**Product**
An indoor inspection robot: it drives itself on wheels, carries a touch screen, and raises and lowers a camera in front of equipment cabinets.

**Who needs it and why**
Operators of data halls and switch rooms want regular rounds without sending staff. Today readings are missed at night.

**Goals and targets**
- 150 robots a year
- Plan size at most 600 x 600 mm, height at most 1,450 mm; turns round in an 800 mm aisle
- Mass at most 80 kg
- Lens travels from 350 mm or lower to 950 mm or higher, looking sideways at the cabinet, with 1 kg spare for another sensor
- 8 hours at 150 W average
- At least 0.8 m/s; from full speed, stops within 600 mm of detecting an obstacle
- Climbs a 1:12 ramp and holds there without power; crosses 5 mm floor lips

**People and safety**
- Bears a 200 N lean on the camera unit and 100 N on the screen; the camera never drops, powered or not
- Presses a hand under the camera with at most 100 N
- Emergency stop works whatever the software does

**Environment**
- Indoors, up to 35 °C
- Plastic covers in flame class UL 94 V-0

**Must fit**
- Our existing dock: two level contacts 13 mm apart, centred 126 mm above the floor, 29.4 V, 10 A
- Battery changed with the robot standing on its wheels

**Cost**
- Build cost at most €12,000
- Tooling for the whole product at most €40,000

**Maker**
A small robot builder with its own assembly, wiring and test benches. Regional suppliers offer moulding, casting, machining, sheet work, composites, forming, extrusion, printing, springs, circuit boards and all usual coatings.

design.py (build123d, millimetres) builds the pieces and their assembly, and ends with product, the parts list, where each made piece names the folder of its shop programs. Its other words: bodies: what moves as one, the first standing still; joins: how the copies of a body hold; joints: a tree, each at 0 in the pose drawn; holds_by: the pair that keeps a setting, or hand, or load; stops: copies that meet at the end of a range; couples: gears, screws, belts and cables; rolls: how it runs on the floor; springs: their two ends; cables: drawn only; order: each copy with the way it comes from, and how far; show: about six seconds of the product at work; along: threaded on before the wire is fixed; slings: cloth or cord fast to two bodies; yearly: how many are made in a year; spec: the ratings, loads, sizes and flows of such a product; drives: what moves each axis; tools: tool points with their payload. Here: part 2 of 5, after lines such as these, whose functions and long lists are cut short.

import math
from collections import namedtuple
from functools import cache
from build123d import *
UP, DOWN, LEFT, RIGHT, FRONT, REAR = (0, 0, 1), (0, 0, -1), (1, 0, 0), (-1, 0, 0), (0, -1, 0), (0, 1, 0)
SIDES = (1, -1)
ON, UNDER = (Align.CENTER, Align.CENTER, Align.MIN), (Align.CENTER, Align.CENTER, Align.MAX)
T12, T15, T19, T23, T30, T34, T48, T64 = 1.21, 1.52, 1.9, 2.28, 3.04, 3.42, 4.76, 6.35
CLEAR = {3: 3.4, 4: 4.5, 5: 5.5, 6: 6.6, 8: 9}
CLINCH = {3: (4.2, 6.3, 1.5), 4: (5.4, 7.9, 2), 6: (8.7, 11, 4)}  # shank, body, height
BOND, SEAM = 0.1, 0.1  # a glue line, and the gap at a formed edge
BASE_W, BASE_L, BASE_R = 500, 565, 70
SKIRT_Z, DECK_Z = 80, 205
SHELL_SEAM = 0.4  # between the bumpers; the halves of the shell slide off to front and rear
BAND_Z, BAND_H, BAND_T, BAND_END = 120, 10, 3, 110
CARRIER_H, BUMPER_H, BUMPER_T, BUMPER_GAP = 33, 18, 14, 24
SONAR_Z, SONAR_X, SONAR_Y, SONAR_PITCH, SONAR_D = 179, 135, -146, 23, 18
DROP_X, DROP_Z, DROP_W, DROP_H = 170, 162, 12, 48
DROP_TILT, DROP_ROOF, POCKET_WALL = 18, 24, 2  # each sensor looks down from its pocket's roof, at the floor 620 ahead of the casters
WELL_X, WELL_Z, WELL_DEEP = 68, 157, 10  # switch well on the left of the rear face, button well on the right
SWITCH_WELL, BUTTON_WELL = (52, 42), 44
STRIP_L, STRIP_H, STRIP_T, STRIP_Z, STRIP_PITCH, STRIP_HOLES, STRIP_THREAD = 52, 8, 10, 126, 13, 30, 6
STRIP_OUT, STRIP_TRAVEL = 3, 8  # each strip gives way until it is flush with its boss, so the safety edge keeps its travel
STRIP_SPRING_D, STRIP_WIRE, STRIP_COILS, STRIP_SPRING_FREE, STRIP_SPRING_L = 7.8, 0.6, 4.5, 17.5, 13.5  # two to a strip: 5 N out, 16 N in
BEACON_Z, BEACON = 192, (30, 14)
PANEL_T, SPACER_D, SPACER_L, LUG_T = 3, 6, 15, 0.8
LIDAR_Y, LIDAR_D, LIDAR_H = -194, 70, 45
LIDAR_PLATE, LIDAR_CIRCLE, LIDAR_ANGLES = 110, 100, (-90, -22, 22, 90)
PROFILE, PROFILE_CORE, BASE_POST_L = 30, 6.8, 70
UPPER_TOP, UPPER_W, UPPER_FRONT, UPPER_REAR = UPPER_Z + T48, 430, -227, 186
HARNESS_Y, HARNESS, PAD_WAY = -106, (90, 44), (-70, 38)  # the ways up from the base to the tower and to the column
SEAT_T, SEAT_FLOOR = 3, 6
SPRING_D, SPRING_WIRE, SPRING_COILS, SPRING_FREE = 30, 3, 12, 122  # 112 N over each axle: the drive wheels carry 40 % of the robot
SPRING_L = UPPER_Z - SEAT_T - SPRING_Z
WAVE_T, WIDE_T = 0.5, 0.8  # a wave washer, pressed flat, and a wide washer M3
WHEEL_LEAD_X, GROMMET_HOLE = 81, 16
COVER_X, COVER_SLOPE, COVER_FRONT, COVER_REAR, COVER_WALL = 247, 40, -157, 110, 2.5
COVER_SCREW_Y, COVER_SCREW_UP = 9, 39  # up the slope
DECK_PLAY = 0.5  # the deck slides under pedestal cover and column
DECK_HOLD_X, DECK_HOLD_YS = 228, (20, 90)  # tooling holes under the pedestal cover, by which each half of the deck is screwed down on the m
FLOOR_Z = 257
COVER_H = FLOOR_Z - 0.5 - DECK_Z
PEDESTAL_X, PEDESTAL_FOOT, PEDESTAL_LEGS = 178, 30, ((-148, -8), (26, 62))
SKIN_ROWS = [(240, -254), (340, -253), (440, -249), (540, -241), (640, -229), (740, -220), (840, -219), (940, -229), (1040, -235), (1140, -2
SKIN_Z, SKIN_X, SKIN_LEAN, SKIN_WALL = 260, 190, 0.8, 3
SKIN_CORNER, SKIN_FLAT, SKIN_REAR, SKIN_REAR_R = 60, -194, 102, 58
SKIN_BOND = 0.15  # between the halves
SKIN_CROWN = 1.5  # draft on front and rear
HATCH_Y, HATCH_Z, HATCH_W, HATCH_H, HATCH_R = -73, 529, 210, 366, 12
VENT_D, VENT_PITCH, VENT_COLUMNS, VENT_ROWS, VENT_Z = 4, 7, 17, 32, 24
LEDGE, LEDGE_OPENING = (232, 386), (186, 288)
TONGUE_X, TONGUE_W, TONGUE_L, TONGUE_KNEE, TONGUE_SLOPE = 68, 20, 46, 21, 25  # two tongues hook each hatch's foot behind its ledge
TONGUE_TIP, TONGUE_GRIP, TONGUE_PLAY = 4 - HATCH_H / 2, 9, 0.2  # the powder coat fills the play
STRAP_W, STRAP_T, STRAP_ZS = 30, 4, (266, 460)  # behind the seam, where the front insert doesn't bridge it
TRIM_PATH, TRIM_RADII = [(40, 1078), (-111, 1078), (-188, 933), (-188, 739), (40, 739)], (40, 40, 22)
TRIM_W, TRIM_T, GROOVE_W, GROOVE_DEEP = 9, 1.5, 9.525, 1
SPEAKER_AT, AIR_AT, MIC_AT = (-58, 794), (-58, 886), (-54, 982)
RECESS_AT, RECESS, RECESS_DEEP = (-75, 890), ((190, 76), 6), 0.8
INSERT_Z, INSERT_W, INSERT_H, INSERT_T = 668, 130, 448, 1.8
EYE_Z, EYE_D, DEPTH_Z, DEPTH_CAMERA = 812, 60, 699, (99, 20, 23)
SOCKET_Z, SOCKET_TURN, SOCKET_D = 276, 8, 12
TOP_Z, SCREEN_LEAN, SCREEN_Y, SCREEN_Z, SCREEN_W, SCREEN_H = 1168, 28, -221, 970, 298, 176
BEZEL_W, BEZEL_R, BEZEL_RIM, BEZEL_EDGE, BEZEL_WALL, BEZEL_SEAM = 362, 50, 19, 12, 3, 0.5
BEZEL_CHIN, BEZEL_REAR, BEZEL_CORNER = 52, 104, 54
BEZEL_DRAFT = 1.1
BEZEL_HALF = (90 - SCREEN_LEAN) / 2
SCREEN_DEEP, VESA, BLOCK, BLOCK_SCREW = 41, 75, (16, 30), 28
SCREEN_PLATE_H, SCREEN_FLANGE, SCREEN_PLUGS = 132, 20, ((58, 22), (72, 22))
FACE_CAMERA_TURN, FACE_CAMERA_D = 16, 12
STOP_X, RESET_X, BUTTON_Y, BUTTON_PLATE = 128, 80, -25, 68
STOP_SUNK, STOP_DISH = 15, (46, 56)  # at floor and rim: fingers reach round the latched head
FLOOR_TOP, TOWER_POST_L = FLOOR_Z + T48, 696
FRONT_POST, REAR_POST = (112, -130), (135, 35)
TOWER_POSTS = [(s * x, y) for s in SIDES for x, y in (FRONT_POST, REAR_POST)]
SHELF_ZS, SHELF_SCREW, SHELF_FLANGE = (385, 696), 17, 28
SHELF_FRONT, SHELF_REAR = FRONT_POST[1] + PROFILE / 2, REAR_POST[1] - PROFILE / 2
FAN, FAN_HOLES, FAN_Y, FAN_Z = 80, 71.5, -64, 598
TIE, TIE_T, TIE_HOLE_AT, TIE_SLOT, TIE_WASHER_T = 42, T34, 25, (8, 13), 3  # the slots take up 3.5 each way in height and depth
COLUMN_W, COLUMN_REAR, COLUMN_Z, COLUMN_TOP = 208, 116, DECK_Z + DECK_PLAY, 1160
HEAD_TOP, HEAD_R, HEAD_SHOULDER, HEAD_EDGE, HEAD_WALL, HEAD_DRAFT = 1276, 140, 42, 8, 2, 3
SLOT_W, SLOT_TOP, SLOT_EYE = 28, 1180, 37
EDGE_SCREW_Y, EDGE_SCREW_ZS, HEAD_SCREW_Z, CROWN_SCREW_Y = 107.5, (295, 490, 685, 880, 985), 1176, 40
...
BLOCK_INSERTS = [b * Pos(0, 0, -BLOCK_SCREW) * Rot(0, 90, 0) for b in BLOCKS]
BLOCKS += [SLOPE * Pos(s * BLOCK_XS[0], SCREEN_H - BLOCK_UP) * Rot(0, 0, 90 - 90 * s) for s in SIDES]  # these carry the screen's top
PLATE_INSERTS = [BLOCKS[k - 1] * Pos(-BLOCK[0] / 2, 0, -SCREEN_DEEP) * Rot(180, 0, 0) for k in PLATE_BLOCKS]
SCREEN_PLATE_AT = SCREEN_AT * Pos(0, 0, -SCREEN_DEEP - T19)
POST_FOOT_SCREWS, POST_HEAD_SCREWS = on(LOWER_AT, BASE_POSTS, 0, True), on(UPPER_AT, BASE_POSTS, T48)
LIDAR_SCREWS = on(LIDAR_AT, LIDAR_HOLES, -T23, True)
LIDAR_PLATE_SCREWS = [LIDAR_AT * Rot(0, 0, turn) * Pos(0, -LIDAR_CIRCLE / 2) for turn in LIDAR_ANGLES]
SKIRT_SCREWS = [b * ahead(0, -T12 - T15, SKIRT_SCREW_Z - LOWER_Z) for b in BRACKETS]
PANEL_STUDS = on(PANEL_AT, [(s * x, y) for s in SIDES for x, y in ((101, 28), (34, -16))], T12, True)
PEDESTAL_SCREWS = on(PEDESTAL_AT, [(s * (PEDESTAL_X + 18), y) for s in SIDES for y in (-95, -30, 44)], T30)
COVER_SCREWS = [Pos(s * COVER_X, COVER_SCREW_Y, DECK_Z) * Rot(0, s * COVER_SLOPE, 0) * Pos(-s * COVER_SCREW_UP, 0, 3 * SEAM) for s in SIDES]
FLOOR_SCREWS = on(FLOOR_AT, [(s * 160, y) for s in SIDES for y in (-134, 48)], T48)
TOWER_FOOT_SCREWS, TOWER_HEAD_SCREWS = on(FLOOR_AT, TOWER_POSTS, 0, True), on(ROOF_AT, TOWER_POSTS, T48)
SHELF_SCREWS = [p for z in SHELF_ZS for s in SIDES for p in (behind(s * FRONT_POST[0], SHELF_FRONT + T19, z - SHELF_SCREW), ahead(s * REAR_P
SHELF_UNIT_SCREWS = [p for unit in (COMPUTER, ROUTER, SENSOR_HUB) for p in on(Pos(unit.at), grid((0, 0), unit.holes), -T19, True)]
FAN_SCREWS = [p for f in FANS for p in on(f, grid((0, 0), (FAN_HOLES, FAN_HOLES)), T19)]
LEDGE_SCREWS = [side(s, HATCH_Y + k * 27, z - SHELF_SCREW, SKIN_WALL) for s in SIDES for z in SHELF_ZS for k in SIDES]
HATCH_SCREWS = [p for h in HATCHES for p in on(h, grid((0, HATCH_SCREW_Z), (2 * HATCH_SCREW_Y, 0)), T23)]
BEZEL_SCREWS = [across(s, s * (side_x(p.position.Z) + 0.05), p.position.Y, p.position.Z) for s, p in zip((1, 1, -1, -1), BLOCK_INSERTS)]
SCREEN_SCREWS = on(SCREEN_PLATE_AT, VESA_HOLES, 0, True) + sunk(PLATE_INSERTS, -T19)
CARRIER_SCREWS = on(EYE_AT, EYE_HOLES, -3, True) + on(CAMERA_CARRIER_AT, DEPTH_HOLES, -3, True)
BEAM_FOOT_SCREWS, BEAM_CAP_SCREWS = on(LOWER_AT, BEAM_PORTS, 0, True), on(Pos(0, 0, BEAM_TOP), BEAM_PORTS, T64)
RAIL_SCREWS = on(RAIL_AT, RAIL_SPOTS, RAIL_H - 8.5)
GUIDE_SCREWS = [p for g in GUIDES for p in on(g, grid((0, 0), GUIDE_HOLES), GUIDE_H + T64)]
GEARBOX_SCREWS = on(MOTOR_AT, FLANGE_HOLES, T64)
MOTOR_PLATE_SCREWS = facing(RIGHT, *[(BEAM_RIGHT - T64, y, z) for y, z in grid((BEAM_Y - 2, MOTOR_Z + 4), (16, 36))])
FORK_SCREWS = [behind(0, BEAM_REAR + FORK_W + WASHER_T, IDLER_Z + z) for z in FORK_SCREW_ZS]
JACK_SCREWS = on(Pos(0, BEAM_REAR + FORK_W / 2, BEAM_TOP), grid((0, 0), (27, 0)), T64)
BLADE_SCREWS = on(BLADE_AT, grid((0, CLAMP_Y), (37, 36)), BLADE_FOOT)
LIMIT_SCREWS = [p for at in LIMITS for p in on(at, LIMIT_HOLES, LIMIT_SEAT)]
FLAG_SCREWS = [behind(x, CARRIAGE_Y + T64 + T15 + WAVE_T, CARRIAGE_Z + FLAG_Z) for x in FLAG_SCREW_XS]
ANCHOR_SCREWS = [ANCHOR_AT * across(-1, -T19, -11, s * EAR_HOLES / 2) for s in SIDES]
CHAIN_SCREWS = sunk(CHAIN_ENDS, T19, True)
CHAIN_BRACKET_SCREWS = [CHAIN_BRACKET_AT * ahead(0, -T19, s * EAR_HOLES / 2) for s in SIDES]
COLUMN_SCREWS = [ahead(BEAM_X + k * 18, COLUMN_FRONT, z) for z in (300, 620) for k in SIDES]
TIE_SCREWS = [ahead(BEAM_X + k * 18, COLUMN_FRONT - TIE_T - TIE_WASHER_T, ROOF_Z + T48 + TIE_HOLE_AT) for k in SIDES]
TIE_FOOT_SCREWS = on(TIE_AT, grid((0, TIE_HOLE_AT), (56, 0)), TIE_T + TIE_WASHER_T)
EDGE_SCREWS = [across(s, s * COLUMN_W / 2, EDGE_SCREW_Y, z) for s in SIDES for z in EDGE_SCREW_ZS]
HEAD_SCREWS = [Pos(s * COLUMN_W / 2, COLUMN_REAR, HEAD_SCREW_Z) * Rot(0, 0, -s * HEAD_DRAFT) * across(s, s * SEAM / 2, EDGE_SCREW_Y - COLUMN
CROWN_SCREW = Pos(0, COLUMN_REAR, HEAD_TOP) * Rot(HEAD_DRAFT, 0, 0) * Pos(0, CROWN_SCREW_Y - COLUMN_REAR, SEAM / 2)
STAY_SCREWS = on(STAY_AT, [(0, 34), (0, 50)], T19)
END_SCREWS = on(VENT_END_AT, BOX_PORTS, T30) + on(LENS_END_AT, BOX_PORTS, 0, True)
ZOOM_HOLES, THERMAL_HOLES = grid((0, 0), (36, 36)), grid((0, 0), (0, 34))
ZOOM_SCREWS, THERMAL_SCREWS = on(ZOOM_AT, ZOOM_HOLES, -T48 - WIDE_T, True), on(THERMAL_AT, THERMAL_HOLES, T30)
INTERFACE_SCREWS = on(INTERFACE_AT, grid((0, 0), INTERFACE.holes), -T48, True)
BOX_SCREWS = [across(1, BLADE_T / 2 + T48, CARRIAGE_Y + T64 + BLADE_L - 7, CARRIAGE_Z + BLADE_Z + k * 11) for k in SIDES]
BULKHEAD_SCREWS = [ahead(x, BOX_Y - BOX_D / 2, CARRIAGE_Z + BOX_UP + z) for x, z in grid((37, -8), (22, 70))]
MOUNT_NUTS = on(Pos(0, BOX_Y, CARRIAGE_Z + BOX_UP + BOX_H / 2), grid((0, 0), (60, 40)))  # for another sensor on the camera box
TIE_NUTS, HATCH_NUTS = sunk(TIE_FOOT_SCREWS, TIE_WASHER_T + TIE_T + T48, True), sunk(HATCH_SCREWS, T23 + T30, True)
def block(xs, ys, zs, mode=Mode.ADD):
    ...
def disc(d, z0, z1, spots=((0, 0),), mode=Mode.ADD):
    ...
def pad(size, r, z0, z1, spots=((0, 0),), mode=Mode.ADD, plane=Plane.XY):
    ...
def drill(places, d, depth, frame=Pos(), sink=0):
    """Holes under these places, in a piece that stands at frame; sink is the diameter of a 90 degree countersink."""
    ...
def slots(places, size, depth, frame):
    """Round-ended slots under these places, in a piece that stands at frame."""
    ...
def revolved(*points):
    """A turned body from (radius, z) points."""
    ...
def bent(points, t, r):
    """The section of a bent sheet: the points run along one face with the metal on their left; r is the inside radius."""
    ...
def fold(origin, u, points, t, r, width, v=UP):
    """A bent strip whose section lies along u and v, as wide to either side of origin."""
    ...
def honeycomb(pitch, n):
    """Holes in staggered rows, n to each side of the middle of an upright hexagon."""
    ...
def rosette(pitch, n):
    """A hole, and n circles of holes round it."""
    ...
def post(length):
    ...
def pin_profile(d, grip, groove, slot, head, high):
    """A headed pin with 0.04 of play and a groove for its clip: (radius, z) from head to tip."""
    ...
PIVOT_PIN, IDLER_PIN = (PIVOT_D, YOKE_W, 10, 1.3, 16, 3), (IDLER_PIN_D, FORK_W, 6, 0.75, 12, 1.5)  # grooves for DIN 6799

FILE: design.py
def make_pivot_pin():
    with BuildPart() as pin:
        revolved(*pin_profile(*PIVOT_PIN))
    return pin.part


SEAT_D, SEAT_SPIGOT, SEAT_H, SEAT_POCKET = 32, 23, 14, 12


def make_spring_seat():
    with BuildPart() as seat:
        revolved((CLEAR[5] / 2, 0), (SEAT_D / 2, 0), (SEAT_D / 2, SEAT_T), (SEAT_SPIGOT / 2, SEAT_T), (SEAT_SPIGOT / 2, SEAT_H - 1), (SEAT_SPIGOT / 2 - 1, SEAT_H),
                 (SEAT_POCKET / 2, SEAT_H), (SEAT_POCKET / 2, SEAT_FLOOR), (CLEAR[5] / 2, SEAT_FLOOR))
    return seat.part


def make_spring():
    with BuildPart() as spring:
        disc(SPRING_D, 0, SPRING_L)
        disc(SPRING_D - 2 * SPRING_WIRE, 0, SPRING_L, mode=Mode.SUBTRACT)
    return spring.part


def board(unit):
    with BuildPart() as laminate:
        pad(unit.size[:2], 3, 0, BOARD_T)
        disc(3.2, 0, BOARD_T, board_holes(unit), Mode.SUBTRACT)
    return laminate.part


def make_power_board():
    return board(POWER_BOARD)


def make_control_board():
    return board(CONTROL_BOARD)


# ---------------------------------------------------------------- base shell and pedestal
CONTACT_BOSS, DROP_LIP = (STRIP_L + 6, STRIP_PITCH + STRIP_H + 3), (DROP_W + 3, DROP_H + 3)
BAND_LEADS = [across(1, BASE_W / 2, -40, BAND_Z + 6)] + [behind(s * 150, BASE_L / 2, BAND_Z + 6) for s in SIDES]
BUMPER_LEAD = (70, SKIRT_Z + BUMPER_H / 2)


def half_ring(out, t, gap, way=-1):
    """The front (-1) or rear (1) half of a band round the skirt, this far outside it."""
    x, y = way * (BASE_W / 2 + out + t), way * (BASE_L / 2 + out + t)
    return bent([(x, way * gap / 2), (x, y), (-x, y), (-x, way * gap / 2)], t, BASE_R + out)


def skirt_half(way):
    extrude(half_ring(-T12, T12, SHELL_SEAM, way), amount=DECK_Z - T12 - SKIRT_Z, dir=UP)
    drill(SKIRT_SCREWS, CLEAR[5], 4, SKIRT_AT)
    drill(BAND_LEADS + [across(-way, -way * BASE_W / 2, way * BUMPER_LEAD[0], BUMPER_LEAD[1])], 6, 2, SKIRT_AT)


def make_skirt():
    with BuildPart() as skirt:
        skirt_half(-1)
        drill(SONAR_EYES, SONAR_D + 0.4, 2, SKIRT_AT)
        for at in DROP_POCKETS:
            pad([v + 0.6 for v in DROP_LIP], 2, -1, 2, mode=Mode.SUBTRACT, plane=Plane(SKIRT_AT.inverse() * at))
    return skirt.part


def make_rear_skirt():
    rear = Plane(SKIRT_AT.inverse() * PANEL_AT)
    with BuildPart() as skirt:
        skirt_half(1)
        drill(sunk(PANEL_STUDS, 0, True), 3, 2, SKIRT_AT)
        pad(SWITCH_WELL, 4, -1, 2, [(-WELL_X, 0)], Mode.SUBTRACT, rear)
        drill([PANEL_AT * Pos(WELL_X, 0, T12)], BUTTON_WELL, 2, SKIRT_AT)
        pad([v + 0.6 for v in CONTACT_BOSS], 3, -1, 2, [(0, STRIP_Z - WELL_Z)], Mode.SUBTRACT, rear)
        pad([v + 0.6 for v in BEACON], 2, -1, 2, [(0, BEACON_Z - WELL_Z)], Mode.SUBTRACT, rear)
    return skirt.part


def deck_holds(way):
    return [(s * DECK_HOLD_X, way * y) for s in SIDES for y in DECK_HOLD_YS]


def deck_half(way):
    pad((BASE_W, BASE_L), BASE_R, 0, T12)
    pad((2 * (PEDESTAL_X + PEDESTAL_FOOT + 6), 250), 10, 0, T12, [(0, -26)], Mode.SUBTRACT)  # under the pedestal cover
    block((-BASE_W, BASE_W), (way * SHELL_SEAM / 2, way * BASE_L), (0, T12), Mode.INTERSECT)
    disc(CLEAR[5], 0, T12, deck_holds(way), Mode.SUBTRACT)


def make_deck():
    with BuildPart() as deck:
        deck_half(-1)
        disc(LIDAR_D - 4, 0, T12, [(0, LIDAR_Y)], Mode.SUBTRACT)  # for the lidar's leads and screw heads
        drill(LIDAR_PLATE_SCREWS, CLINCH[3][0], 5, DECK_AT)
    return deck.part


def make_rear_deck():
    with BuildPart() as deck:
        deck_half(1)
        pad((COLUMN_W - 12, 40), 5, 0, T12, [(0, COLUMN_REAR - 24)], Mode.SUBTRACT)
    return deck.part


def make_lidar_plate():
    """It lies on the deck, and carries the lidar."""
    with BuildPart() as plate:
        with BuildSketch():
            Circle(LIDAR_PLATE / 2)
            with Locations((0, LIDAR_D / 2 + LIDAR_PLATE / 2)):
                Rectangle(LIDAR_PLATE, LIDAR_PLATE, mode=Mode.SUBTRACT)
            with Locations((0, LIDAR_PLATE / 2 - 8)):
                RectangleRounded(22, LIDAR_PLATE, 6, mode=Mode.SUBTRACT)  # for the leads
        extrude(amount=T23)
        drill(LIDAR_SCREWS + LIDAR_PLATE_SCREWS, CLEAR[3], T23, LIDAR_PLATE_AT)
    return plate.part


DROP_WINDOW, DROP_FLANGE = (8, 16), (DROP_W + 8, DROP_H + 12)


def make_drop_pocket():
    heel = (DROP_SEAT * Pos(0, -DROP_ROOF / 2, POCKET_WALL)).position
    with BuildSketch() as wedge:
        Polygon((DROP_H / 2, 0), (-DROP_H / 2, 0), (heel.Y, heel.Z), align=None)
    with BuildSketch() as walls:
        add(wedge.sketch)
        offset(amount=POCKET_WALL, kind=Kind.INTERSECTION)
    with BuildPart() as pocket:
        extrude(Plane.YZ * walls.sketch, amount=DROP_W / 2 + POCKET_WALL, both=True)
        pad(DROP_FLANGE, 2, -DROP_ROOF, -BOND, mode=Mode.INTERSECT)
        pad(DROP_FLANGE, 2, -POCKET_WALL, -BOND)
        pad(DROP_LIP, 2, -BOND, T12)  # locates it in the skirt
        extrude(Plane.YZ * wedge.sketch, amount=DROP_W / 2, both=True, mode=Mode.SUBTRACT)
        Box(DROP_W, DROP_H, T12, align=ON, mode=Mode.SUBTRACT)
        pad([v + 0.6 for v in DROP_WINDOW], 3, 0, POCKET_WALL, mode=Mode.SUBTRACT, plane=Plane(DROP_SEAT))
    return pocket.part


def make_bumper_carrier():
    with BuildPart() as carrier:
        extrude(half_ring(0, T15, BUMPER_GAP), amount=CARRIER_H, dir=UP)
        slots([p for p in SKIRT_SCREWS if p.position.Y < 0], (7.5, CLEAR[4]), 2, SKIRT_AT)
        drill([across(1, BASE_W / 2 + T15, -BUMPER_LEAD[0], BUMPER_LEAD[1])], 6, 2, SKIRT_AT)
    return carrier.part


def make_rear_panel():
    strips = [(0, STRIP_Z - WELL_Z)]
    with BuildPart() as panel:
        pad((218, 68), 5, -PANEL_T, 0, [(0, 5)])
        pad((80, 40), 5, -PANEL_T, 0, strips)
        pad([BEACON[0] + 16, BEACON[1] + 8], 3, -PANEL_T, 0, [(0, BEACON_Z - WELL_Z)])
        pad(CONTACT_BOSS, 3, STRIP_OUT - SPACER_L, STRIP_OUT + STRIP_T - STRIP_TRAVEL, strips)
        pad((STRIP_L + 0.6, STRIP_H + 0.6), 0.3, STRIP_OUT - STRIP_TRAVEL, STRIP_OUT + STRIP_T, grid(*strips, (0, STRIP_PITCH)), Mode.SUBTRACT)
        drill(sunk(SPACERS, 0, True), STRIP_SPRING_D + 0.6, STRIP_SPRING_L, PANEL_AT)
        drill(sunk(SPACERS, 0, True), SPACER_D + 0.5, SPACER_L, PANEL_AT)
        pad([v + 4 for v in SWITCH_WELL], 6, -WELL_DEEP - 2, 0, [(-WELL_X, 0)])
        pad(SWITCH_WELL, 4, -WELL_DEEP, 0, [(-WELL_X, 0)], Mode.SUBTRACT)
        disc(BUTTON_WELL + 4, -7, 0, [(WELL_X, 0)])
        disc(BUTTON_WELL, -5, 0, [(WELL_X, 0)], Mode.SUBTRACT)
        pad((13, 19.2), 0.3, -5, 0, mode=Mode.SUBTRACT, plane=Plane(PANEL_AT.inverse() * ROCKER_AT))
        pad([v + 0.6 for v in BEACON], 2, -PANEL_T, 0, [(0, BEACON_Z - WELL_Z)], Mode.SUBTRACT)
        for places, d in (([INLET_AT], 16.3), ([POWER_BUTTON_AT], 25.3), (PANEL_STUDS, CLEAR[3])):
            drill(sunk(places, -PANEL_T - T12) if places is PANEL_STUDS else places, d, 7, PANEL_AT)
    return panel.part


def make_charging_strip():
    with BuildPart() as strip:
        pad((STRIP_H, STRIP_T), 1, -STRIP_L / 2, STRIP_L / 2, [(0, STRIP_T / 2)], plane=Plane.YZ)
        disc(3, 0, STRIP_THREAD, STRIP_SPOTS, Mode.SUBTRACT)  # one screw clamps lug, washer and spacer to it, metal on metal
        disc(2.5, 0, STRIP_THREAD + 2, STRIP_SPOTS, Mode.SUBTRACT)
    return strip.part


def make_strip_spring():
    return ring(STRIP_SPRING_D, STRIP_SPRING_D - 2 * STRIP_WIRE, 0, STRIP_SPRING_L)


def make_pedestal():
    high, (front, rear) = FLOOR_Z - UPPER_TOP, (PEDESTAL_LEGS[0][0], PEDESTAL_LEGS[1][1])
    eave = COVER_X - (FLOOR_Z - DECK_Z) / tan(COVER_SLOPE) - COVER_WALL / math.sin(math.radians(COVER_SLOPE))
    with BuildPart() as pedestal:
        block((8 - PEDESTAL_X, PEDESTAL_X - 8), (front, rear), (high - T30, high))
        for s in SIDES:
            for a, b in PEDESTAL_LEGS:
                fold((0, (a + b) / 2, 0), (s, 0, 0), [(PEDESTAL_X + PEDESTAL_FOOT, T30), (PEDESTAL_X, T30), (PEDESTAL_X, high), (PEDESTAL_X - 12, high)], T30, 3, b - a)
            fold((0, COVER_SCREW_Y, 0), (s, 0, 0), [(eave + 42, high - 42 * tan(COVER_SLOPE)), (eave, high), (PEDESTAL_X - 12, high)], T30, 3, 20)  # carries the cover
        pad((COLUMN_W + 6, 100), 4, high - T30, high, [(0, COLUMN_FRONT + 45)], Mode.SUBTRACT)
        pad(HARNESS, 10, high - T30, high, [(0, HARNESS_Y)], Mode.SUBTRACT)
        disc(17, high - T30, high, TOWER_POSTS, Mode.SUBTRACT)  # room for the heads of the posts' screws
        for places, d in ((PEDESTAL_SCREWS, CLEAR[5]), (FLOOR_SCREWS, CLINCH[6][0]), (COVER_SCREWS, CLINCH[4][0]), (sunk(POST_HEAD_SCREWS[1::3], -T30), 15)):
            drill(places, d, 9, PEDESTAL_AT)
    return pedestal.part


def cover_body(wall, below=0):
    """The pedestal cover as a solid, this far under its outside."""
    with BuildPart() as body:
        with BuildSketch(Plane.XZ):
            x = COVER_X - wall / math.sin(math.radians(COVER_SLOPE))
            Trapezoid(2 * (x + below / tan(COVER_SLOPE)), COVER_H - wall + below, COVER_SLOPE, align=(Align.CENTER, Align.MAX))
        extrude(amount=200, both=True)
        front, rear = COVER_FRONT + wall, COVER_REAR - wall * math.hypot(1, tan(15))
        with BuildSketch(Plane.YZ.shift_origin((0, 0, wall - COVER_H))):
            Polygon((front - 20 * tan(3), -20), (rear + 20 * tan(15), -20), (rear - 80 * tan(15), 80), (front + 80 * tan(3), 80), align=None)
        extrude(amount=400, both=True, mode=Mode.INTERSECT)
        fillet(body.edges() - body.faces().sort_by(Axis.Z)[0].edges(), 7 - wall)
    return body.part.moved(Pos(0, 0, COVER_H - wall))


COVER_WINDOW, COVER_WINDOW_Y, COVER_NOTCH = ((374, 216), 6), -42, COLUMN_W / 2 + 1


def make_pedestal_cover():
    with BuildPart() as cover:
        add(cover_body(0, 4))
        add(cover_body(COVER_WALL, 6), mode=Mode.SUBTRACT)
        block((1.5 - COVER_X, COVER_X - 1.5), (-200, 200), (DECK_PLAY, 100), Mode.INTERSECT)
        pad(*COVER_WINDOW, COVER_H - 12, COVER_H + 1, [(0, COVER_WINDOW_Y)], Mode.SUBTRACT)
        block((-COVER_NOTCH, COVER_NOTCH), (0, 150), (-1, 60), Mode.SUBTRACT)
        drill(COVER_SCREWS, CLEAR[4], 4, COVER_AT)
    return cover.part


# ---------------------------------------------------------------- tower frame
def make_tower_floor():
    front, rear = SKIN_ROWS[0][1] + 8, SKIN_REAR - 4.5
    with BuildPart() as floor:
        pad((2 * SKIN_X - 9, rear - front), 57, 0, T48, [(0, (front + rear) / 2)])
        pad((COLUMN_W + 4, 200), 4, 0, T48, [(0, COLUMN_FRONT + 95)], Mode.SUBTRACT)
        pad(HARNESS, 10, 0, T48, [(0, HARNESS_Y)], Mode.SUBTRACT)
        drill(TOWER_FOOT_SCREWS, CLEAR[8], T48, FLOOR_AT)
        drill(FLOOR_SCREWS, CLEAR[6], T48, FLOOR_AT)
    return floor.part


def make_tower_post():
    return post(TOWER_POST_L)


def shelf(k):
    z, frame = SHELF_ZS[k], SHELVES[k]
    x = side_x(z) - (SKIN_WALL + T30) * math.hypot(1, tan(SKIN_LEAN))
    front, rear = SHELF_FRONT + 5, SHELF_REAR - 5
    with BuildPart() as sheet:
        block((5 - x, x - 5), (front, rear), (-T19, 0))
        fold((0, 0, 0), FRONT, [(-SHELF_FRONT, -SHELF_FLANGE), (-SHELF_FRONT, 0), (-front - 5, 0)], T19, 2, 2 * FRONT_POST[0] + PROFILE)
        for s in SIDES:
            fold((s * REAR_POST[0], 0, 0), REAR, [(rear - 5, -T19), (SHELF_REAR, -T19), (SHELF_REAR, SHELF_FLANGE)], T19, 2, PROFILE)
            # The lower shelf's flanges end short of the hatches' tongues; the upper one's carry the fans
            for drop, end in ([(SHELF_FLANGE, HATCH_Y + TONGUE_X - TONGUE_W)], [(SHELF_FLANGE, rear), (z - FAN_Z + FAN / 2 + 6, 2 * FAN_Y - front)])[k]:
                fold((0, (front + end) / 2, 0), (s, 0, 0), [(x + drop * tan(SKIN_LEAN), -drop), (x, 0), (x - 10, 0)], T19, 2, end - front)
        drill(SHELF_SCREWS, CLEAR[5], 3, frame)
        drill(LEDGE_SCREWS, CLINCH[4][0], 6, frame)
        drill(SHELF_UNIT_SCREWS + FAN_SCREWS, CLEAR[4], 3, frame)
        drill(sunk(FANS, -T19), FAN - 4, 3, frame)
    return sheet.part


def make_lower_shelf():
    return shelf(0)


def make_upper_shelf():
    return shelf(1)


def make_top_plate():
    front, rear = FRONT_POST[1] - PROFILE / 2, REAR_POST[1] + PROFILE / 2
    with BuildPart() as plate:
        pad((2 * REAR_POST[0] + PROFILE, rear - front), 6, 0, T48, [(0, (front + rear) / 2)])
        pad((COLUMN_W + 4, 100), 4, 0, T48, [(0, COLUMN_FRONT + 45)], Mode.SUBTRACT)
        pad((170, 90), 12, 0, T48, [(0, -80)], Mode.SUBTRACT)
        drill(TOWER_HEAD_SCREWS, CLEAR[8], T48, ROOF_AT)
        drill(TIE_NUTS, CLINCH[6][0], T48, ROOF_AT)
    return plate.part


def make_beam_tie():
    with BuildPart() as angle:
        fold((0, 0, 0), REAR, [(0, TIE), (0, 0), (TIE, 0)], TIE_T, 4.5, BEAM_W)
        slots(TIE_SCREWS + TIE_FOOT_SCREWS, TIE_SLOT, TIE_WASHER_T + TIE_T, TIE_AT)
    return angle.part


# ---------------------------------------------------------------- tower skin
def skin_section(z, front, wall, start):
    """The left half's outline at one height, this far under its outside, from x = start."""
    x, crown = side_x(z) - wall, tan(SKIN_CROWN)
    nose = lambda at: Vector(at, front + wall + at * crown, z)
    tail = lambda at: Vector(at, SKIN_REAR - wall + (x + wall - SKIN_REAR_R - at) * crown, z)
    a, b = nose(x + wall - SKIN_CORNER), Vector(x, SKIN_FLAT, z)
    c, d = Vector(x, SKIN_REAR - SKIN_REAR_R, z), tail(x + wall - SKIN_REAR_R)
    corner = lambda *points: Edge.make_bezier(*points, weights=[1, math.sqrt(0.5), 1])
    return Wire([Edge.make_line(nose(start), a), corner(a, nose(x), b), Edge.make_line(b, c), corner(c, tail(x), d), Edge.make_line(d, tail(start)), Edge.make_line(tail(start), nose(start))])


@cache
def skin_body(wall, start=0):
    return Solid.make_loft([skin_section(z, front, wall, start) for z, front in SKIN_ROWS])


def trim_line():
    """The middle of the side trim, on the side, from the skin's foot."""
    with BuildLine() as line:
        FilletPolyline(*[(y, z - SKIN_Z) for y, z in TRIM_PATH], radius=TRIM_RADII)
    return line.wire()


def trim_outline(width):
    with BuildSketch() as strip:
        make_face(trim_line().offset_2d(width / 2).edges())
    return strip.sketch

def skin_holes(s):
    """(y, z, diameter) of the perforations in one side."""
    fields = [(SPEAKER_AT, honeycomb(7, 4), 3.5)]
    if s < 0:
        fields += [(MIC_AT, rosette(8, 3), 4), (AIR_AT, [((i - 2.5) * 13.5, (j - 2) * 8) for i in range(6) for j in range(5)], 5)]
    return [(y + u, z + v, d) for (y, z), spots, d in fields for u, v in spots] + [(p.position.Y, p.position.Z, 5) for p in BEZEL_SCREWS[:2]]


CHIN_Z, CHIN_X, CHIN_R = 918, 140, 8  # the front wall ends square under the bezel's chin
SKIN_WINDOW, SKIN_EYE, SKIN_GAP = ((DEPTH_CAMERA[0] + 5, DEPTH_CAMERA[1] + 6), 4), EYE_D + 4, COLUMN_W / 2 + 2
HATCH_OPENING = ((HATCH_W + 2, HATCH_H + 2), HATCH_R + 1)
INSERT_WINDOW, INSERT_EYE = ((DEPTH_CAMERA[0] + 2, DEPTH_CAMERA[1] + 2), 4), EYE_D + 1


def skin(s):
    """A half as it lies on the left; the right one is mirrored from it."""
    # The halves meet in a bonded seam, filled and painted over
    with BuildPart() as half:
        add(skin_body(0, SKIN_BOND / 2))
        add(skin_body(SKIN_WALL, -5), mode=Mode.SUBTRACT)
        split(bisect_by=Plane.XY.offset(SKIN_Z))
        block((-1, SKIN_GAP), (0, 150), (0, 1300), Mode.SUBTRACT)
        add(bezel_side(BEZEL_RIM + BEZEL_SEAM, 1200).moved(BEZEL_AT), mode=Mode.INTERSECT)
        front = Plane(ahead(0, SKIN_FLAT - 6, 0))
        pad((2 * CHIN_X, 100), CHIN_R, 0, 60, [(0, CHIN_Z + 50)], Mode.SUBTRACT, front)
        pad(*SKIN_WINDOW, 0, 60, [(0, DEPTH_Z)], Mode.SUBTRACT, front)
        drill([EYE_AT * Pos(0, 0, 40)], SKIN_EYE, 40)
        pad(*HATCH_OPENING, -5, 1, mode=Mode.SUBTRACT, plane=Plane(side(1, HATCH_Y, HATCH_Z)))
        extrude(side(1, 0, SKIN_Z, GROOVE_DEEP) * trim_outline(GROOVE_W), amount=3, dir=side(1, 0, SKIN_Z).z_axis.direction, mode=Mode.SUBTRACT)
        for d in {d for *_, d in skin_holes(s)}:
            drill([side(1, y, z) for y, z, size in skin_holes(s) if size == d], d, 4)
        if s > 0:
            pad(*RECESS, -RECESS_DEEP, 1, mode=Mode.SUBTRACT, plane=Plane(side(1, *RECESS_AT)))
            drill([SOCKET_AT], SOCKET_D, 6)
    return half.part


def make_left_skin():
    return skin(1)


def make_right_skin():
    with BuildPart() as half:
        add(skin(-1))
        mirror(about=Plane.YZ, mode=Mode.REPLACE)
    return half.part


def make_seam_strap():
    with BuildPart() as strap:
        add(skin_body(SKIN_WALL + BOND))
        block((0, STRAP_W / 2), (-300, SKIN_FLAT), STRAP_ZS, Mode.INTERSECT)
        add(skin_body(SKIN_WALL + BOND + STRAP_T, -5), mode=Mode.SUBTRACT)
        mirror(about=Plane.YZ)
    return strap.part


def make_side_trim():
    with BuildPart() as trim:
        extrude(trim_outline(TRIM_W), amount=TRIM_T, dir=UP)
    return trim.part


def make_hatch_ledge():
    with BuildPart() as ledge:
        pad(LEDGE, 10, 0, T30)
        pad(LEDGE_OPENING, 10, 0, T30, [(0, -5)], Mode.SUBTRACT)
        pad((TONGUE_W + 4, TONGUE_L), 1.5, 0, T30, grid((0, TONGUE_TIP + TONGUE_GRIP + TONGUE_L / 2), (2 * TONGUE_X, 0)), Mode.SUBTRACT)
        drill(LEDGE_SCREWS[:4], CLEAR[4], T30, LEDGES[0], 8.96)
        drill(HATCH_SCREWS[:2], CLINCH[4][0], 6, LEDGES[0])
    return ledge.part


VENT_SPOTS = [((i - (VENT_COLUMNS - 1 - j % 2) / 2) * VENT_PITCH, VENT_Z + (j - (VENT_ROWS - 1) / 2) * 6) for j in range(VENT_ROWS) for i in range(VENT_COLUMNS - j % 2)]


def make_hatch():
    with BuildSketch() as outline:
        RectangleRounded(HATCH_W, HATCH_H, HATCH_R)
    with BuildPart() as hatch:
        extrude(Face(outline.wire(), [Wire.make_circle(VENT_D / 2, Plane((x, y, 0))) for x, y in VENT_SPOTS]), amount=T23, dir=UP)
        drill(HATCH_SCREWS[:2], CLEAR[4], T23, HATCHES[0])
    return hatch.part


def make_hatch_tongue():
    step = T30 + TONGUE_PLAY
    with BuildPart() as tongue:
        fold((0, 0, 0), REAR, [(TONGUE_L, 0), (TONGUE_KNEE, 0), (TONGUE_KNEE - step / tan(TONGUE_SLOPE), -step), (0, -step)], T15, 1.6, TONGUE_W)
        fillet(tongue.edges().filter_by(Axis.Z).group_by(Axis.Y)[0], 4)
    return tongue.part


def make_front_insert():
    with BuildPart() as insert:
        add(skin_body(-BOND - INSERT_T))
        add(skin_body(-BOND, -5), mode=Mode.SUBTRACT)
        with BuildSketch(Plane(ahead(0, SKIN_FLAT, INSERT_Z))):
            SlotOverall(INSERT_H, INSERT_W, rotation=90)
            with Locations((0, EYE_Z - INSERT_Z)):
                Circle(INSERT_EYE / 2, mode=Mode.SUBTRACT)
            with Locations((0, DEPTH_Z - INSERT_Z)):
                RectangleRounded(*INSERT_WINDOW[0], INSERT_WINDOW[1], mode=Mode.SUBTRACT)
        extrude(amount=80, mode=Mode.INTERSECT)
        mirror(about=Plane.YZ)
    return insert.part


def make_camera_carrier():  # bonded across the seam of the skin halves
    middle, high = [(0, (EYE_Z - DEPTH_Z) / 2 + 10)], EYE_Z - DEPTH_Z + 66
    with BuildPart() as carrier:
        pad((124, high), 8, -3, 40, middle)
        pad((116, high - 8), 4, 0, 40, middle, Mode.SUBTRACT)
        block((-70, 0), (-50, 200), (-5, 50), Mode.SUBTRACT)
        add(skin_body(SKIN_WALL + BOND, -5).moved(CAMERA_CARRIER_AT.inverse()), mode=Mode.INTERSECT)
        mirror(about=Plane.YZ)
        pad((90, 56), 8, -3, 0, [(0, 48)], Mode.SUBTRACT)
        disc(16, -3, 0, [(0, 0), (0, EYE_Z - DEPTH_Z)], Mode.SUBTRACT)  # plugs
        drill(CARRIER_SCREWS, CLEAR[3], 3, CAMERA_CARRIER_AT)
    return carrier.part


# ---------------------------------------------------------------- bezel
def bezel_side(depth, reach=300):
    """All that lies deeper than this under the bezel's top and slope, about the axis of their bend."""
    r = BEZEL_R - depth
    ridge = r / math.cos(math.radians(BEZEL_HALF))
    eave = ridge - reach * tan(BEZEL_HALF)
    with BuildPart() as roof:
        with BuildSketch(Plane.YZ) as profile:
            Polygon((reach, eave), (0, ridge), (-reach, eave), (-reach, eave - 400), (reach, eave - 400), align=None)
            fillet(profile.vertices().sort_by(Axis.Y)[-1], r)
        extrude(amount=reach, both=True)
    return roof.part


BEZEL_ENDS = [(BEZEL_AT.inverse() * p).position.Y for p in (SLOPE * Pos(0, -BEZEL_CHIN, -BEZEL_RIM), Pos(0, BEZEL_REAR, TOP_Z - BEZEL_RIM))]


def bezel_body(wall):
    with BuildPart() as body:
        with BuildSketch(Plane.XY.offset(-130 - wall)), Locations((0, sum(BEZEL_ENDS) / 2)):
            grow = (130 + wall) * tan(BEZEL_DRAFT) - wall
            RectangleRounded(BEZEL_W + 2 * grow, BEZEL_ENDS[1] - BEZEL_ENDS[0] + 2 * grow, BEZEL_CORNER + grow)
        extrude(amount=230, taper=BEZEL_DRAFT)
        add(bezel_side(wall), mode=Mode.INTERSECT)
        tops = [f for f in body.faces() if f.normal_at().Z > 0.5]
        fillet([e for f in tops for e in f.edges() if e.length < BEZEL_W - 20], BEZEL_EDGE - wall)
    return body.part


BUTTON_HOLE, BUTTON_MIDDLE = ((STOP_X - RESET_X + 61, 61), 30), ((STOP_X + RESET_X) / 2, BUTTON_Y)
SCREEN_OPENING, BEZEL_NOTCH = ((SCREEN_W + 1, SCREEN_H + 1), 2.5), (COLUMN_W / 2 + 1.5, COLUMN_FRONT - 1.5, 4)  # half width, front, radius


def make_bezel():
    top = Plane(BEZEL_AT.inverse() * Pos(0, 0, TOP_Z))
    with BuildPart() as bezel:
        add(bezel_body(0))
        add(bezel_body(BEZEL_WALL), mode=Mode.SUBTRACT)
        add(bezel_side(BEZEL_RIM), mode=Mode.SUBTRACT)
        pad(*SCREEN_OPENING, -5, 1, mode=Mode.SUBTRACT, plane=Plane(BEZEL_AT.inverse() * SCREEN_AT))
        pad((2 * BEZEL_NOTCH[0], 200), BEZEL_NOTCH[2], -30, 1, [(0, BEZEL_NOTCH[1] + 100)], Mode.SUBTRACT, top)
        pad(*BUTTON_HOLE, -3.5, 1, [BUTTON_MIDDLE], Mode.SUBTRACT, top)
        drill([FACE_CAMERA_AT], FACE_CAMERA_D, 5, BEZEL_AT)
    return bezel.part


def make_bezel_block():
    with BuildPart() as lug:
        block((-BLOCK[0], 0), (-BLOCK[1] / 2, BLOCK[1] / 2), (-SCREEN_DEEP, -BEZEL_WALL - BOND))
        chamfer(lug.edges().filter_by(Axis.Y).group_by(Axis.Z)[-1].sort_by(Axis.X)[-1], 8)
        drill(BLOCK_INSERTS[1:2] + PLATE_INSERTS[:1], 5, 8, BLOCKS[1])
    return lug.part


def make_screen_plate():  # a channel behind the screen, screwed to a block at each corner
    y, tip = SCREEN_PLATE_H / 2, T19 - SCREEN_FLANGE
    with BuildPart() as plate:
        fold((0, 0, 0), REAR, [(y, tip), (y, T19), (-y, T19), (-y, tip)], T19, 2, 2 * BLOCK_XS[0] - 1)
        pad((26, 24), 4, 0, T19, SCREEN_PLUGS, Mode.SUBTRACT)
        drill(SCREEN_SCREWS, CLEAR[4], T19, SCREEN_PLATE_AT)
    return plate.part


def make_button_well():
    middle, apart = [((RESET_X - STOP_X) / 2, 0)], STOP_X - RESET_X
    with BuildPart() as well:
        with BuildSketch():
            with Locations(*middle):
                SlotCenterToCenter(apart, BUTTON_PLATE)
        extrude(amount=3)
        fillet(well.edges().group_by(Axis.Z)[-1], 1.5)
        pad([v - 0.6 for v in BUTTON_HOLE[0]], BUTTON_HOLE[1], -BEZEL_WALL, 0, middle)
        revolved((0, -STOP_SUNK), (STOP_DISH[0] / 2 + 2, -STOP_SUNK), (STOP_DISH[1] / 2 + 2, 0), (0, 0))
        with Locations((0, 0, 3 - STOP_SUNK)):
            Cone(STOP_DISH[0] / 2, STOP_DISH[1] / 2, STOP_SUNK, align=ON, mode=Mode.SUBTRACT)
        drill([STOP_AT], STOP_D + 0.3, 4, BUTTON_WELL_AT)
        drill([RESET_AT], 19.3, 7, BUTTON_WELL_AT)
    return well.part


# ---------------------------------------------------------------- lift
@cache
def beam_section():
    ports = [(x - BEAM_X, y - BEAM_Y) for x, y in BEAM_PORTS]
    with BuildSketch() as section:
        RectangleRounded(BEAM_W, BEAM_D, 1.5)
        with Locations(*grid((0, -1), (37, 0))):
            RectangleRounded(31, 26, 1, mode=Mode.SUBTRACT)
        with Locations(*ports):
            Circle(6)
            Circle(2.5, mode=Mode.SUBTRACT)
    return section.sketch


BEAM_THREADS = [  # places, thread, depth
    (sunk(BEAM_FOOT_SCREWS, T48) + sunk(BEAM_CAP_SCREWS, T64), 6, 16), (sunk(RAIL_SCREWS, RAIL_H - 8.5) + sunk(FORK_SCREWS, FORK_W + WASHER_T), 5, 9),
    (sunk(MOTOR_PLATE_SCREWS, T64) + sunk(COLUMN_SCREWS, T19), 5, 7), (sunk(TIE_SCREWS, TIE_WASHER_T + TIE_T + T19), 6, 7), (sunk(LIMIT_SCREWS, LIMIT_SEAT) + sunk(ANCHOR_SCREWS, T19), 4, 7)]


def make_lift_beam():
    with BuildPart() as beam:
        extrude(beam_section(), amount=BEAM_L)
        for places, d, depth in BEAM_THREADS:
            drill(places, d, depth, BEAM_AT)
        drill(DOWELS, DOWEL_D, DOWEL_L - DOWEL_OUT, BEAM_AT)
    return beam.part


def make_beam_cap():
    with BuildPart() as cap:
        pad((BEAM_W, 84), 3, 0, T64, [(0, 42.5 - BEAM_D / 2)])
        for places, d in ((BEAM_CAP_SCREWS, CLEAR[6]), (JACK_SCREWS, CLEAR[5]), (STAY_SCREWS + LIFT_BUFFERS[1:], 4)):
            drill(places, d, 9, BEAM_CAP_AT)
    return cap.part


MOTOR_PLATE = (PULLEY_Y - BEAM_FRONT + FLANGE / 2 + 3, FLANGE + 4)


def make_motor_plate():
    with BuildPart() as plate:
        pad(MOTOR_PLATE, 3, 0, T64, [(FLANGE / 2 + 3 - MOTOR_PLATE[0] / 2, 0)])
        drill(facing(DOWN, (0, 0, 0)), PILOT_D, T64, sink=PILOT_D + 0.8)
        drill(GEARBOX_SCREWS, CLEAR[5], T64, MOTOR_AT, 11.2)
        drill(MOTOR_PLATE_SCREWS, CLEAR[5], T64, MOTOR_AT)
    return plate.part


FORK_R, FORK_GROOVE = 8, (DOWEL_D + 0.06, DOWEL_OUT + 0.5)
JACK_HOLES = sunk(JACK_SCREWS, BEAM_TOP + T64 - IDLER_Z - FORK_ABOVE)


def make_idler_fork():
    with BuildPart() as fork:
        block((-FORK_W / 2, FORK_W / 2), (0, FORK_W), (-FORK_BELOW, FORK_ABOVE))
        pad((FORK_GAP + 0.2, 80), FORK_R, -1, FORK_W + 1, [(0, FORK_THROAT - 40)], Mode.SUBTRACT, Plane(behind(0, 0, 0)))
        drill([IDLER_AT * Pos(0, 0, FORK_W / 2)], IDLER_PIN_D, FORK_W, FORK_AT)
        slots(FORK_SCREWS, FORK_SLOT, FORK_W + WASHER_T + 1, FORK_AT)
        block((DOWEL_X - FORK_GROOVE[0] / 2, DOWEL_X + FORK_GROOVE[0] / 2), (0, FORK_GROOVE[1]), (0, FORK_ABOVE), Mode.SUBTRACT)
        drill(JACK_HOLES, 5, 16, FORK_AT)
        drill(JACK_HOLES, 4.2, 20, FORK_AT)
    return fork.part


def make_idler_pin():
    with BuildPart() as pin:
        revolved(*pin_profile(*IDLER_PIN))
    return pin.part


BELT_GROOVE = (BELT_W + 1, BELT_LAND + BELT_BACK)
TOOTH_W, TOOTH_DEEP, TOOTH_ZS = 3.175, 2.1, [z + BELT_PITCH / 2 for z in range(0, CLAMP_H, BELT_PITCH)]  # slots for the belt's teeth


def make_carriage_plate():
    arm, near, far = CLAMP_H, RAIL_X - 21.5, RAIL_X + 24
    outer, inner, ear = CHAIN_ARM_X - CHAIN_ARM_W / 2, CHAIN_ARM_X + CHAIN_ARM_W / 2, CHAIN_MOVING_Z + CHAIN_EAR[1]
    with BuildPart() as plate:
        with BuildSketch() as outline:
            Polygon((outer, 0), (far, 0), (far, CARRIAGE_H), (near, CARRIAGE_H), (near, arm), (inner, arm), (inner, ear), (outer, ear), align=None)
            fillet(outline.vertices(), 3)
        extrude(amount=T64)
        with BuildSketch(), Locations(*[(0, z) for z in TOOTH_ZS]):
            SlotCenterToCenter(BELT_GROOVE[0], TOOTH_W)
        extrude(amount=TOOTH_DEEP, mode=Mode.SUBTRACT)
        for places, d in ((GUIDE_SCREWS, CLEAR[5]), (BLADE_SCREWS, 5), (CHAIN_BRACKET_SCREWS + FLAG_SCREWS, 4)):
            drill(places, d, 20, CARRIAGE_AT)
    return plate.part


def make_slot_blade():
    with BuildPart() as blade:
        Box(BLADE_T, BLADE_H, BLADE_L, align=ON)
        with Locations((0, CLAMP_Y)):
            Box(BLADE_W, CLAMP_H, BLADE_FOOT, align=ON)
            Box(BELT_GROOVE[0], CLAMP_H, BELT_GROOVE[1], align=ON, mode=Mode.SUBTRACT)  # holds the belt's teeth in the carriage plate's slots
        drill(BLADE_SCREWS, CLEAR[5], BLADE_FOOT, BLADE_AT, 11.2)
        drill(BOX_SCREWS, 5, BLADE_T + T48, BLADE_AT)
    return blade.part


def make_limit_flag():
    reach = LIMITS[0].position.Y + LIMIT_EYE - 10 - FLAG_AT.position.Y
    with BuildPart() as flag:
        fold((0, 0, 0), LEFT, [(FLAG_SCREW_XS[0] - 8 - FLAG_AT.position.X, 0), (0, 0), (0, reach)], T15, 1.6, FLAG_H, REAR)
        slots(FLAG_SCREWS, FLAG_SLOT, WAVE_T + T15, FLAG_AT)
    return flag.part


def chain_ear(end, frame, y, way):
    """Root and tip of a slanted ear behind a chain end, which leaves its bracket at y toward the rear (1) or front (-1)."""
    tip = (frame.inverse() * end * Pos(way * CHAIN_EAR[0] / 2, 0, -T19)).position
    return [(tip.X + (y - tip.Y) / tan(CHAIN_TURN), y), (tip.X, tip.Y)]


def make_chain_anchor():
    seat = ANCHOR_Y - BEAM_Y
    with BuildPart() as anchor:
        fold((0, 0, 0), LEFT, [(0, -18), (0, seat), *chain_ear(CHAIN_ENDS[0], ANCHOR_AT, seat, -1)], T19, 2, CHAIN_EAR[1], REAR)
        drill(ANCHOR_SCREWS + CHAIN_SCREWS[:1], CLEAR[4], T19, ANCHOR_AT)
    return anchor.part


def make_chain_bracket():
    with BuildPart() as bracket:
        fold((0, 0, 0), LEFT, [*chain_ear(CHAIN_ENDS[1], CHAIN_BRACKET_AT, 0, 1)[::-1], (-CHAIN_ARM_W / 2, 0)], T19, 2, CHAIN_EAR[1], REAR)
        drill(CHAIN_BRACKET_SCREWS + CHAIN_SCREWS[1:], CLEAR[4], T19, CHAIN_BRACKET_AT)
    return bracket.part


# ---------------------------------------------------------------- column
CHAIN_LANES = (9, 13.2)  # the camera lead and the pad's, from the chain's screwed side
COLUMN_LEAD = ((CHAIN_ENDS[0] * Pos(0, 0, CHAIN_LANES[0])).position.X, 600)  # x and z of the camera lead's way into the tower
AERIAL_LEADS = [(84, 1110), (-42, 1110)]  # clear of the flag and of the chain's bow
COLUMN_GROMMETS = [ahead(x, COLUMN_FRONT, z) for x, z in (COLUMN_LEAD, *AERIAL_LEADS)]


def make_column_cover():
    x, deep, high = COLUMN_W / 2, COLUMN_REAR - COLUMN_FRONT, COLUMN_TOP - COLUMN_Z
    with BuildPart() as cover:
        extrude(bent([(-x, deep), (-x, 0), (x, 0), (x, deep)], T19, 3), amount=high, dir=UP)
        drill(COLUMN_SCREWS, CLEAR[5], T19, COLUMN_AT)
        drill(TIE_SCREWS, CLEAR[6], TIE_WASHER_T + TIE_T + T19, COLUMN_AT)
        drill(EDGE_SCREWS, CLEAR[3], T19, COLUMN_AT)
        drill(COLUMN_GROMMETS, GROMMET_HOLE, T19, COLUMN_AT)
    return cover.part


def arch(inset, foot):
    """The head's outline from behind, this far inside its rim, down to foot; heights count from the head's lower edge."""
    top = HEAD_TOP - COLUMN_TOP
    with BuildSketch() as outline:
        with Locations((0, top - HEAD_R)):
            Circle(HEAD_R - inset)
        with Locations((0, top - HEAD_R)):
            Rectangle(COLUMN_W - 2 * inset, HEAD_R, align=(Align.CENTER, Align.MIN), mode=Mode.INTERSECT)
        fillet(outline.vertices().group_by(Axis.Y)[-1], HEAD_SHOULDER - inset)
        with Locations((0, top - HEAD_R + 1)):
            Rectangle(COLUMN_W - 2 * inset, top - HEAD_R + 1 - foot, align=(Align.CENTER, Align.MAX))
    return outline.sketch


def head_body(wall, past=0):
    deep = COLUMN_REAR - HEAD_FRONT - wall
    with BuildPart() as body:
        loft([Plane(ahead(0, -y, 0)) * arch(wall + y * tan(HEAD_DRAFT), y * tan(HEAD_DRAFT) - 40) for y in (-past, deep)], ruled=True)
        fillet(body.faces().sort_by(Axis.Y)[0].edges(), HEAD_EDGE - wall)
    return body.part


def make_column_head():
    with BuildPart() as head:
        add(head_body(0))
        add(head_body(HEAD_WALL, 5), mode=Mode.SUBTRACT)
        split(bisect_by=Plane.XY.offset(SEAM))
        drill(AERIALS, AERIAL_HOLE, 3, HEAD_AT)
        drill(HEAD_SCREWS + [CROWN_SCREW], CLEAR[3], 3, HEAD_AT)
    return head.part


def make_column_face():
    x, edge, top, leg = COLUMN_W / 2 - T19, COLUMN_W / 2 - 7, COLUMN_TOP - COLUMN_Z, 17
    with BuildPart() as face:
        extrude(Plane(ahead(0, 0, top)) * arch(HEAD_WALL + 0.5, -top), amount=T19, dir=FRONT)
        for s in SIDES:
            block((s * edge, s * 110), (-5, 5), (-1, top + 30), Mode.SUBTRACT)
            fold((0, 0, (top - 3) / 2), (s, 0, 0), [(x, -leg), (x, 0), (edge - 5, 0)], T19, 2, top - 3, REAR)
            lug = COLUMN_W / 2 - HEAD_WALL
            fold((0, 0, HEAD_SCREW_Z - COLUMN_Z), (s, 0, 0), [(lug - leg * tan(HEAD_DRAFT), -leg), (lug, 0), (edge - 5, 0)], T19, 2, 20, REAR)
        pad((SLOT_W, 2 * (SLOT_TOP - COLUMN_Z)), 8, -1, 3, mode=Mode.SUBTRACT, plane=Plane(ahead(0, 0, 0)))
        drill([behind(0, COLUMN_REAR, SLOT_TOP)], SLOT_EYE, T19, FACE_AT)
        drill(EDGE_SCREWS + HEAD_SCREWS, CLINCH[3][0], 5, FACE_AT)
    return face.part


def make_head_stay():
    seat = lambda y: (STAY_AT.inverse() * CROWN_SCREW * Pos(0, 0, -HEAD_WALL - 0.2 - SEAM / 2)).position.Z + y * tan(HEAD_DRAFT)
    with BuildPart() as stay:
        fold((0, 0, 0), REAR, [(58, T19), (21, T19), (21, seat(21)), (-8, seat(-8))], T19, 2, 14)
        drill(STAY_SCREWS, CLEAR[4], T19, STAY_AT)
        drill([CROWN_SCREW], CLINCH[3][0], 5, STAY_AT)
    return stay.part


# ---------------------------------------------------------------- camera box
@cache
def box_section():
    with BuildSketch() as section:
        RectangleRounded(BOX_D, BOX_H, BOX_R)
        RectangleRounded(BOX_D - 2 * BOX_WALL, BOX_H - 2 * BOX_WALL, BOX_R - BOX_WALL, mode=Mode.SUBTRACT)
        with Locations(*BOX_PORTS):  # screw ports
            Circle(4)
            Circle(1.25, mode=Mode.SUBTRACT)
        for x, y in BOX_PORTS:  # each is open to the inside, so the die needs one mandrel only
            with Locations(Pos(x, y) * Rot(0, 0, math.copysign(90 - 45 * round(2 * y / BOX_H), -x))):
                Polygon((0, 0), (-5 * tan(PORT_MOUTH / 2), -5), (5 * tan(PORT_MOUTH / 2), -5), align=None, mode=Mode.SUBTRACT)
    return section.sketch


BOX_WINDOW, BOX_WINDOW_AT = ((17, 53), 2.5), Plane((-BOX_D / 2, BLADE_Z - BOX_UP + 5.5, -2.5), UP, RIGHT)  # for blade and lead
BOX_THREAD, BOX_PAD_LEAD, BOX_PAD_HOLE = 9, BOX_PAD_AT * Pos(BOX_PAD_LEAD_AT), 8


def make_camera_box():
    with BuildPart() as box:
        extrude(box_section(), amount=BOX_L / 2, both=True)
        drill(sunk(END_SCREWS, T30), 3, BOX_THREAD, BOX_AT)
        pad(*BOX_WINDOW, -3, 1, mode=Mode.SUBTRACT, plane=BOX_WINDOW_AT)
        drill(BULKHEAD_SCREWS, CLEAR[4], BOX_WALL, BOX_AT)
        drill([BOX_PAD_LEAD], BOX_PAD_HOLE, BOX_WALL, BOX_AT)
        drill(MOUNT_NUTS, 6, BOX_WALL, BOX_AT)
    return box.part


def make_vent_end():
    with BuildPart() as end:
        pad((BOX_D, BOX_H), BOX_R, 0, T30)
        disc(3.5, 0, T30, [((i - 2.5 + j % 2 / 2) * 7, (j - 7) * 6) for j in range(15) for i in range(6 - j % 2)], Mode.SUBTRACT)
        disc(CLEAR[3], 0, T30, BOX_PORTS, Mode.SUBTRACT)
    return end.part


def make_lens_end():
    with BuildPart() as end:
        pad((BOX_D, BOX_H), BOX_R, 0, T30)
        disc(LENS_D + 2, 0, T30, [(LENS_Y, 0)], Mode.SUBTRACT)
        disc(THERMAL_D + 0.6, 0, T30, [(THERMAL_Y, 0)], Mode.SUBTRACT)
        pad([v + 0.6 for v in LAMP], 3, 0, T30, grid((0, 0), (0, 2 * LAMP_Z)), Mode.SUBTRACT)
        disc(CLEAR[3], 0, T30, BOX_PORTS + [(THERMAL_Y + x, y) for x, y in THERMAL_HOLES], Mode.SUBTRACT)
    return end.part


def make_bulkhead():
    wall, foot, head = BOX_WALL - BOX_D / 2, -60, 48
    with BuildPart() as bulkhead:
        for a, b in ((foot, -6), (8, head)):  # a flange on either side of the box's middle screw port
            fold((0, (a + b) / 2, 0), LEFT, [(wall, 52), (wall, 0), (0, 0)], T48, 7.2, b - a)
        block((wall + 18, LENS_Y + 28), (foot, head), (0, T48))
        disc(18, 0, T48, [(LENS_Y, 0)], Mode.SUBTRACT)
        slots(ZOOM_SCREWS, ZOOM_SLOT, WIDE_T + T48, BULKHEAD_AT)
        for places, d in ((INTERFACE_SCREWS, CLEAR[4]), (BOX_SCREWS, CLEAR[5]), (BULKHEAD_SCREWS, 4)):
            drill(places, d, 8, BULKHEAD_AT)
    return bulkhead.part

# ---------------------------------------------------------------- standard parts
HEADS = {"ISO4762": {3: (5.5, 3, 2.5), 4: (7, 4, 3), 5: (8.5, 5, 4), 6: (10, 6, 5), 8: (13, 8, 6)},  # diameter, height, key
         "ISO7380": {3: (5.7, 1.65, 2), 4: (7.6, 2.2, 2.5), 5: (9.5, 2.75, 3), 6: (10.5, 3.3, 4), 8: (14, 4.4, 5)},
         "ISO10642": {4: (8.96, 0, 2.5), 5: (11.2, 0, 3), 6: (13.44, 0, 4)}}
SCREWS = {  # each with a locking patch on its thread
    "Caster screw": "ISO7380 M6x12", "Yoke screw": "ISO4762 M4x8", "Axle screw": "ISO4762 M6x25", "Low seat screw": "ISO4762 M5x16",
    "Top seat screw": "ISO4762 M5x12", "Post foot screw": "ISO7380 M8x20", "Post head screw": "ISO7380 M8x20", "Tray screw": "ISO7380 M4x6",
    "Unit screw": "ISO10642 M4x10", "Board screw": "ISO7380 M3x6", "Lidar screw": "ISO7380 M3x8", "Skirt screw": "ISO7380 M4x8",
    "Strip screw": "ISO7380 M3x20", "Pedestal screw": "ISO4762 M5x8", "Cover screw": "ISO7380 M4x8", "Floor screw": "ISO4762 M6x12",
    "Tower foot screw": "ISO7380 M8x20", "Tower head screw": "ISO7380 M8x20", "Shelf screw": "ISO7380 M5x10", "Shelf unit screw": "ISO7380 M4x8",
    "Fan screw": "ISO7380 M4x10", "Ledge screw": "ISO10642 M4x8", "Hatch screw": "ISO7380 M4x8", "Bezel screw": "ISO7380 M4x10",
    "Screen screw": "ISO7380 M4x8", "Carrier screw": "ISO7380 M3x8", "Beam foot screw": "ISO10642 M6x16", "Beam cap screw": "ISO4762 M6x20",
    "Rail screw": "ISO4762 M5x16", "Guide screw": "ISO4762 M5x12", "Gearbox screw": "ISO10642 M5x16", "Motor plate screw": "ISO4762 M5x12",
    "Fork screw": "ISO4762 M5x50", "Jack screw": "ISO4762 M5x30", "Blade screw": "ISO10642 M5x16", "Limit screw": "ISO4762 M4x16",
    "Anchor screw": "ISO7380 M4x8", "Chain foot screw": "ISO7380 M4x8", "Chain head screw": "ISO7380 M4x8", "Column screw": "ISO7380 M5x8",
    "Tie screw": "ISO7380 M6x16", "Edge screw": "ISO7380 M3x6", "Head screw": "ISO7380 M3x6", "Stay screw": "ISO7380 M4x8",
    "End screw": "ISO7380 M3x10", "Zoom screw": "ISO7380 M3x12", "Thermal screw": "ISO7380 M3x8", "Box screw": "ISO4762 M5x12",
    "Bulkhead screw": "ISO7380 M4x8", "Lid screw": "ISO7380 M4x6", "Tie foot screw": "ISO7380 M6x16", "Hanger screw": "ISO7380 M4x8",
    "Bracket screw": "ISO4762 M5x10", "Lidar plate screw": "ISO7380 M3x6", "Lug screw": "ISO7380 M3x22", "Interface screw": "ISO7380 M4x10",
    "Flag screw": "ISO7380 M4x8", "Chain bracket screw": "ISO7380 M4x8"}


def hexagon(flats, z0, z1, mode=Mode.ADD):
    with BuildSketch() as outline:
        RegularPolygon(flats / 2, 6, major_radius=False)
    extrude(Plane.XY.offset(z0) * outline.sketch, amount=z1 - z0, mode=mode)


@cache
def make_screw(size):
    standard, thread = size.split(" M")
    d, length = map(int, thread.split("x"))
    across_head, high, key = HEADS[standard][d]
    r, tip = across_head / 2, 0.12 * d
    head = {"ISO4762": [(d / 2, 0), (r, 0), (r, 0.9 * high), (r - 0.1 * high, high)],
            "ISO7380": [(d / 2, 0), (r, 0), (r, 0.15 * high), (0.8 * r, 0.6 * high), (0.65 * key, high)],
            "ISO10642": [(d / 2, d / 2 - r), (r, 0)]}[standard]
    with BuildPart() as bolt:
        revolved((0, -length), (d / 2 - tip, -length), (d / 2, tip - length), *head, (0, high))
        hexagon(key, high - 0.35 * d, high, Mode.SUBTRACT)
    return bolt.part


def screws(name, places):
    return [p * make_screw(SCREWS[name]) for p in places]
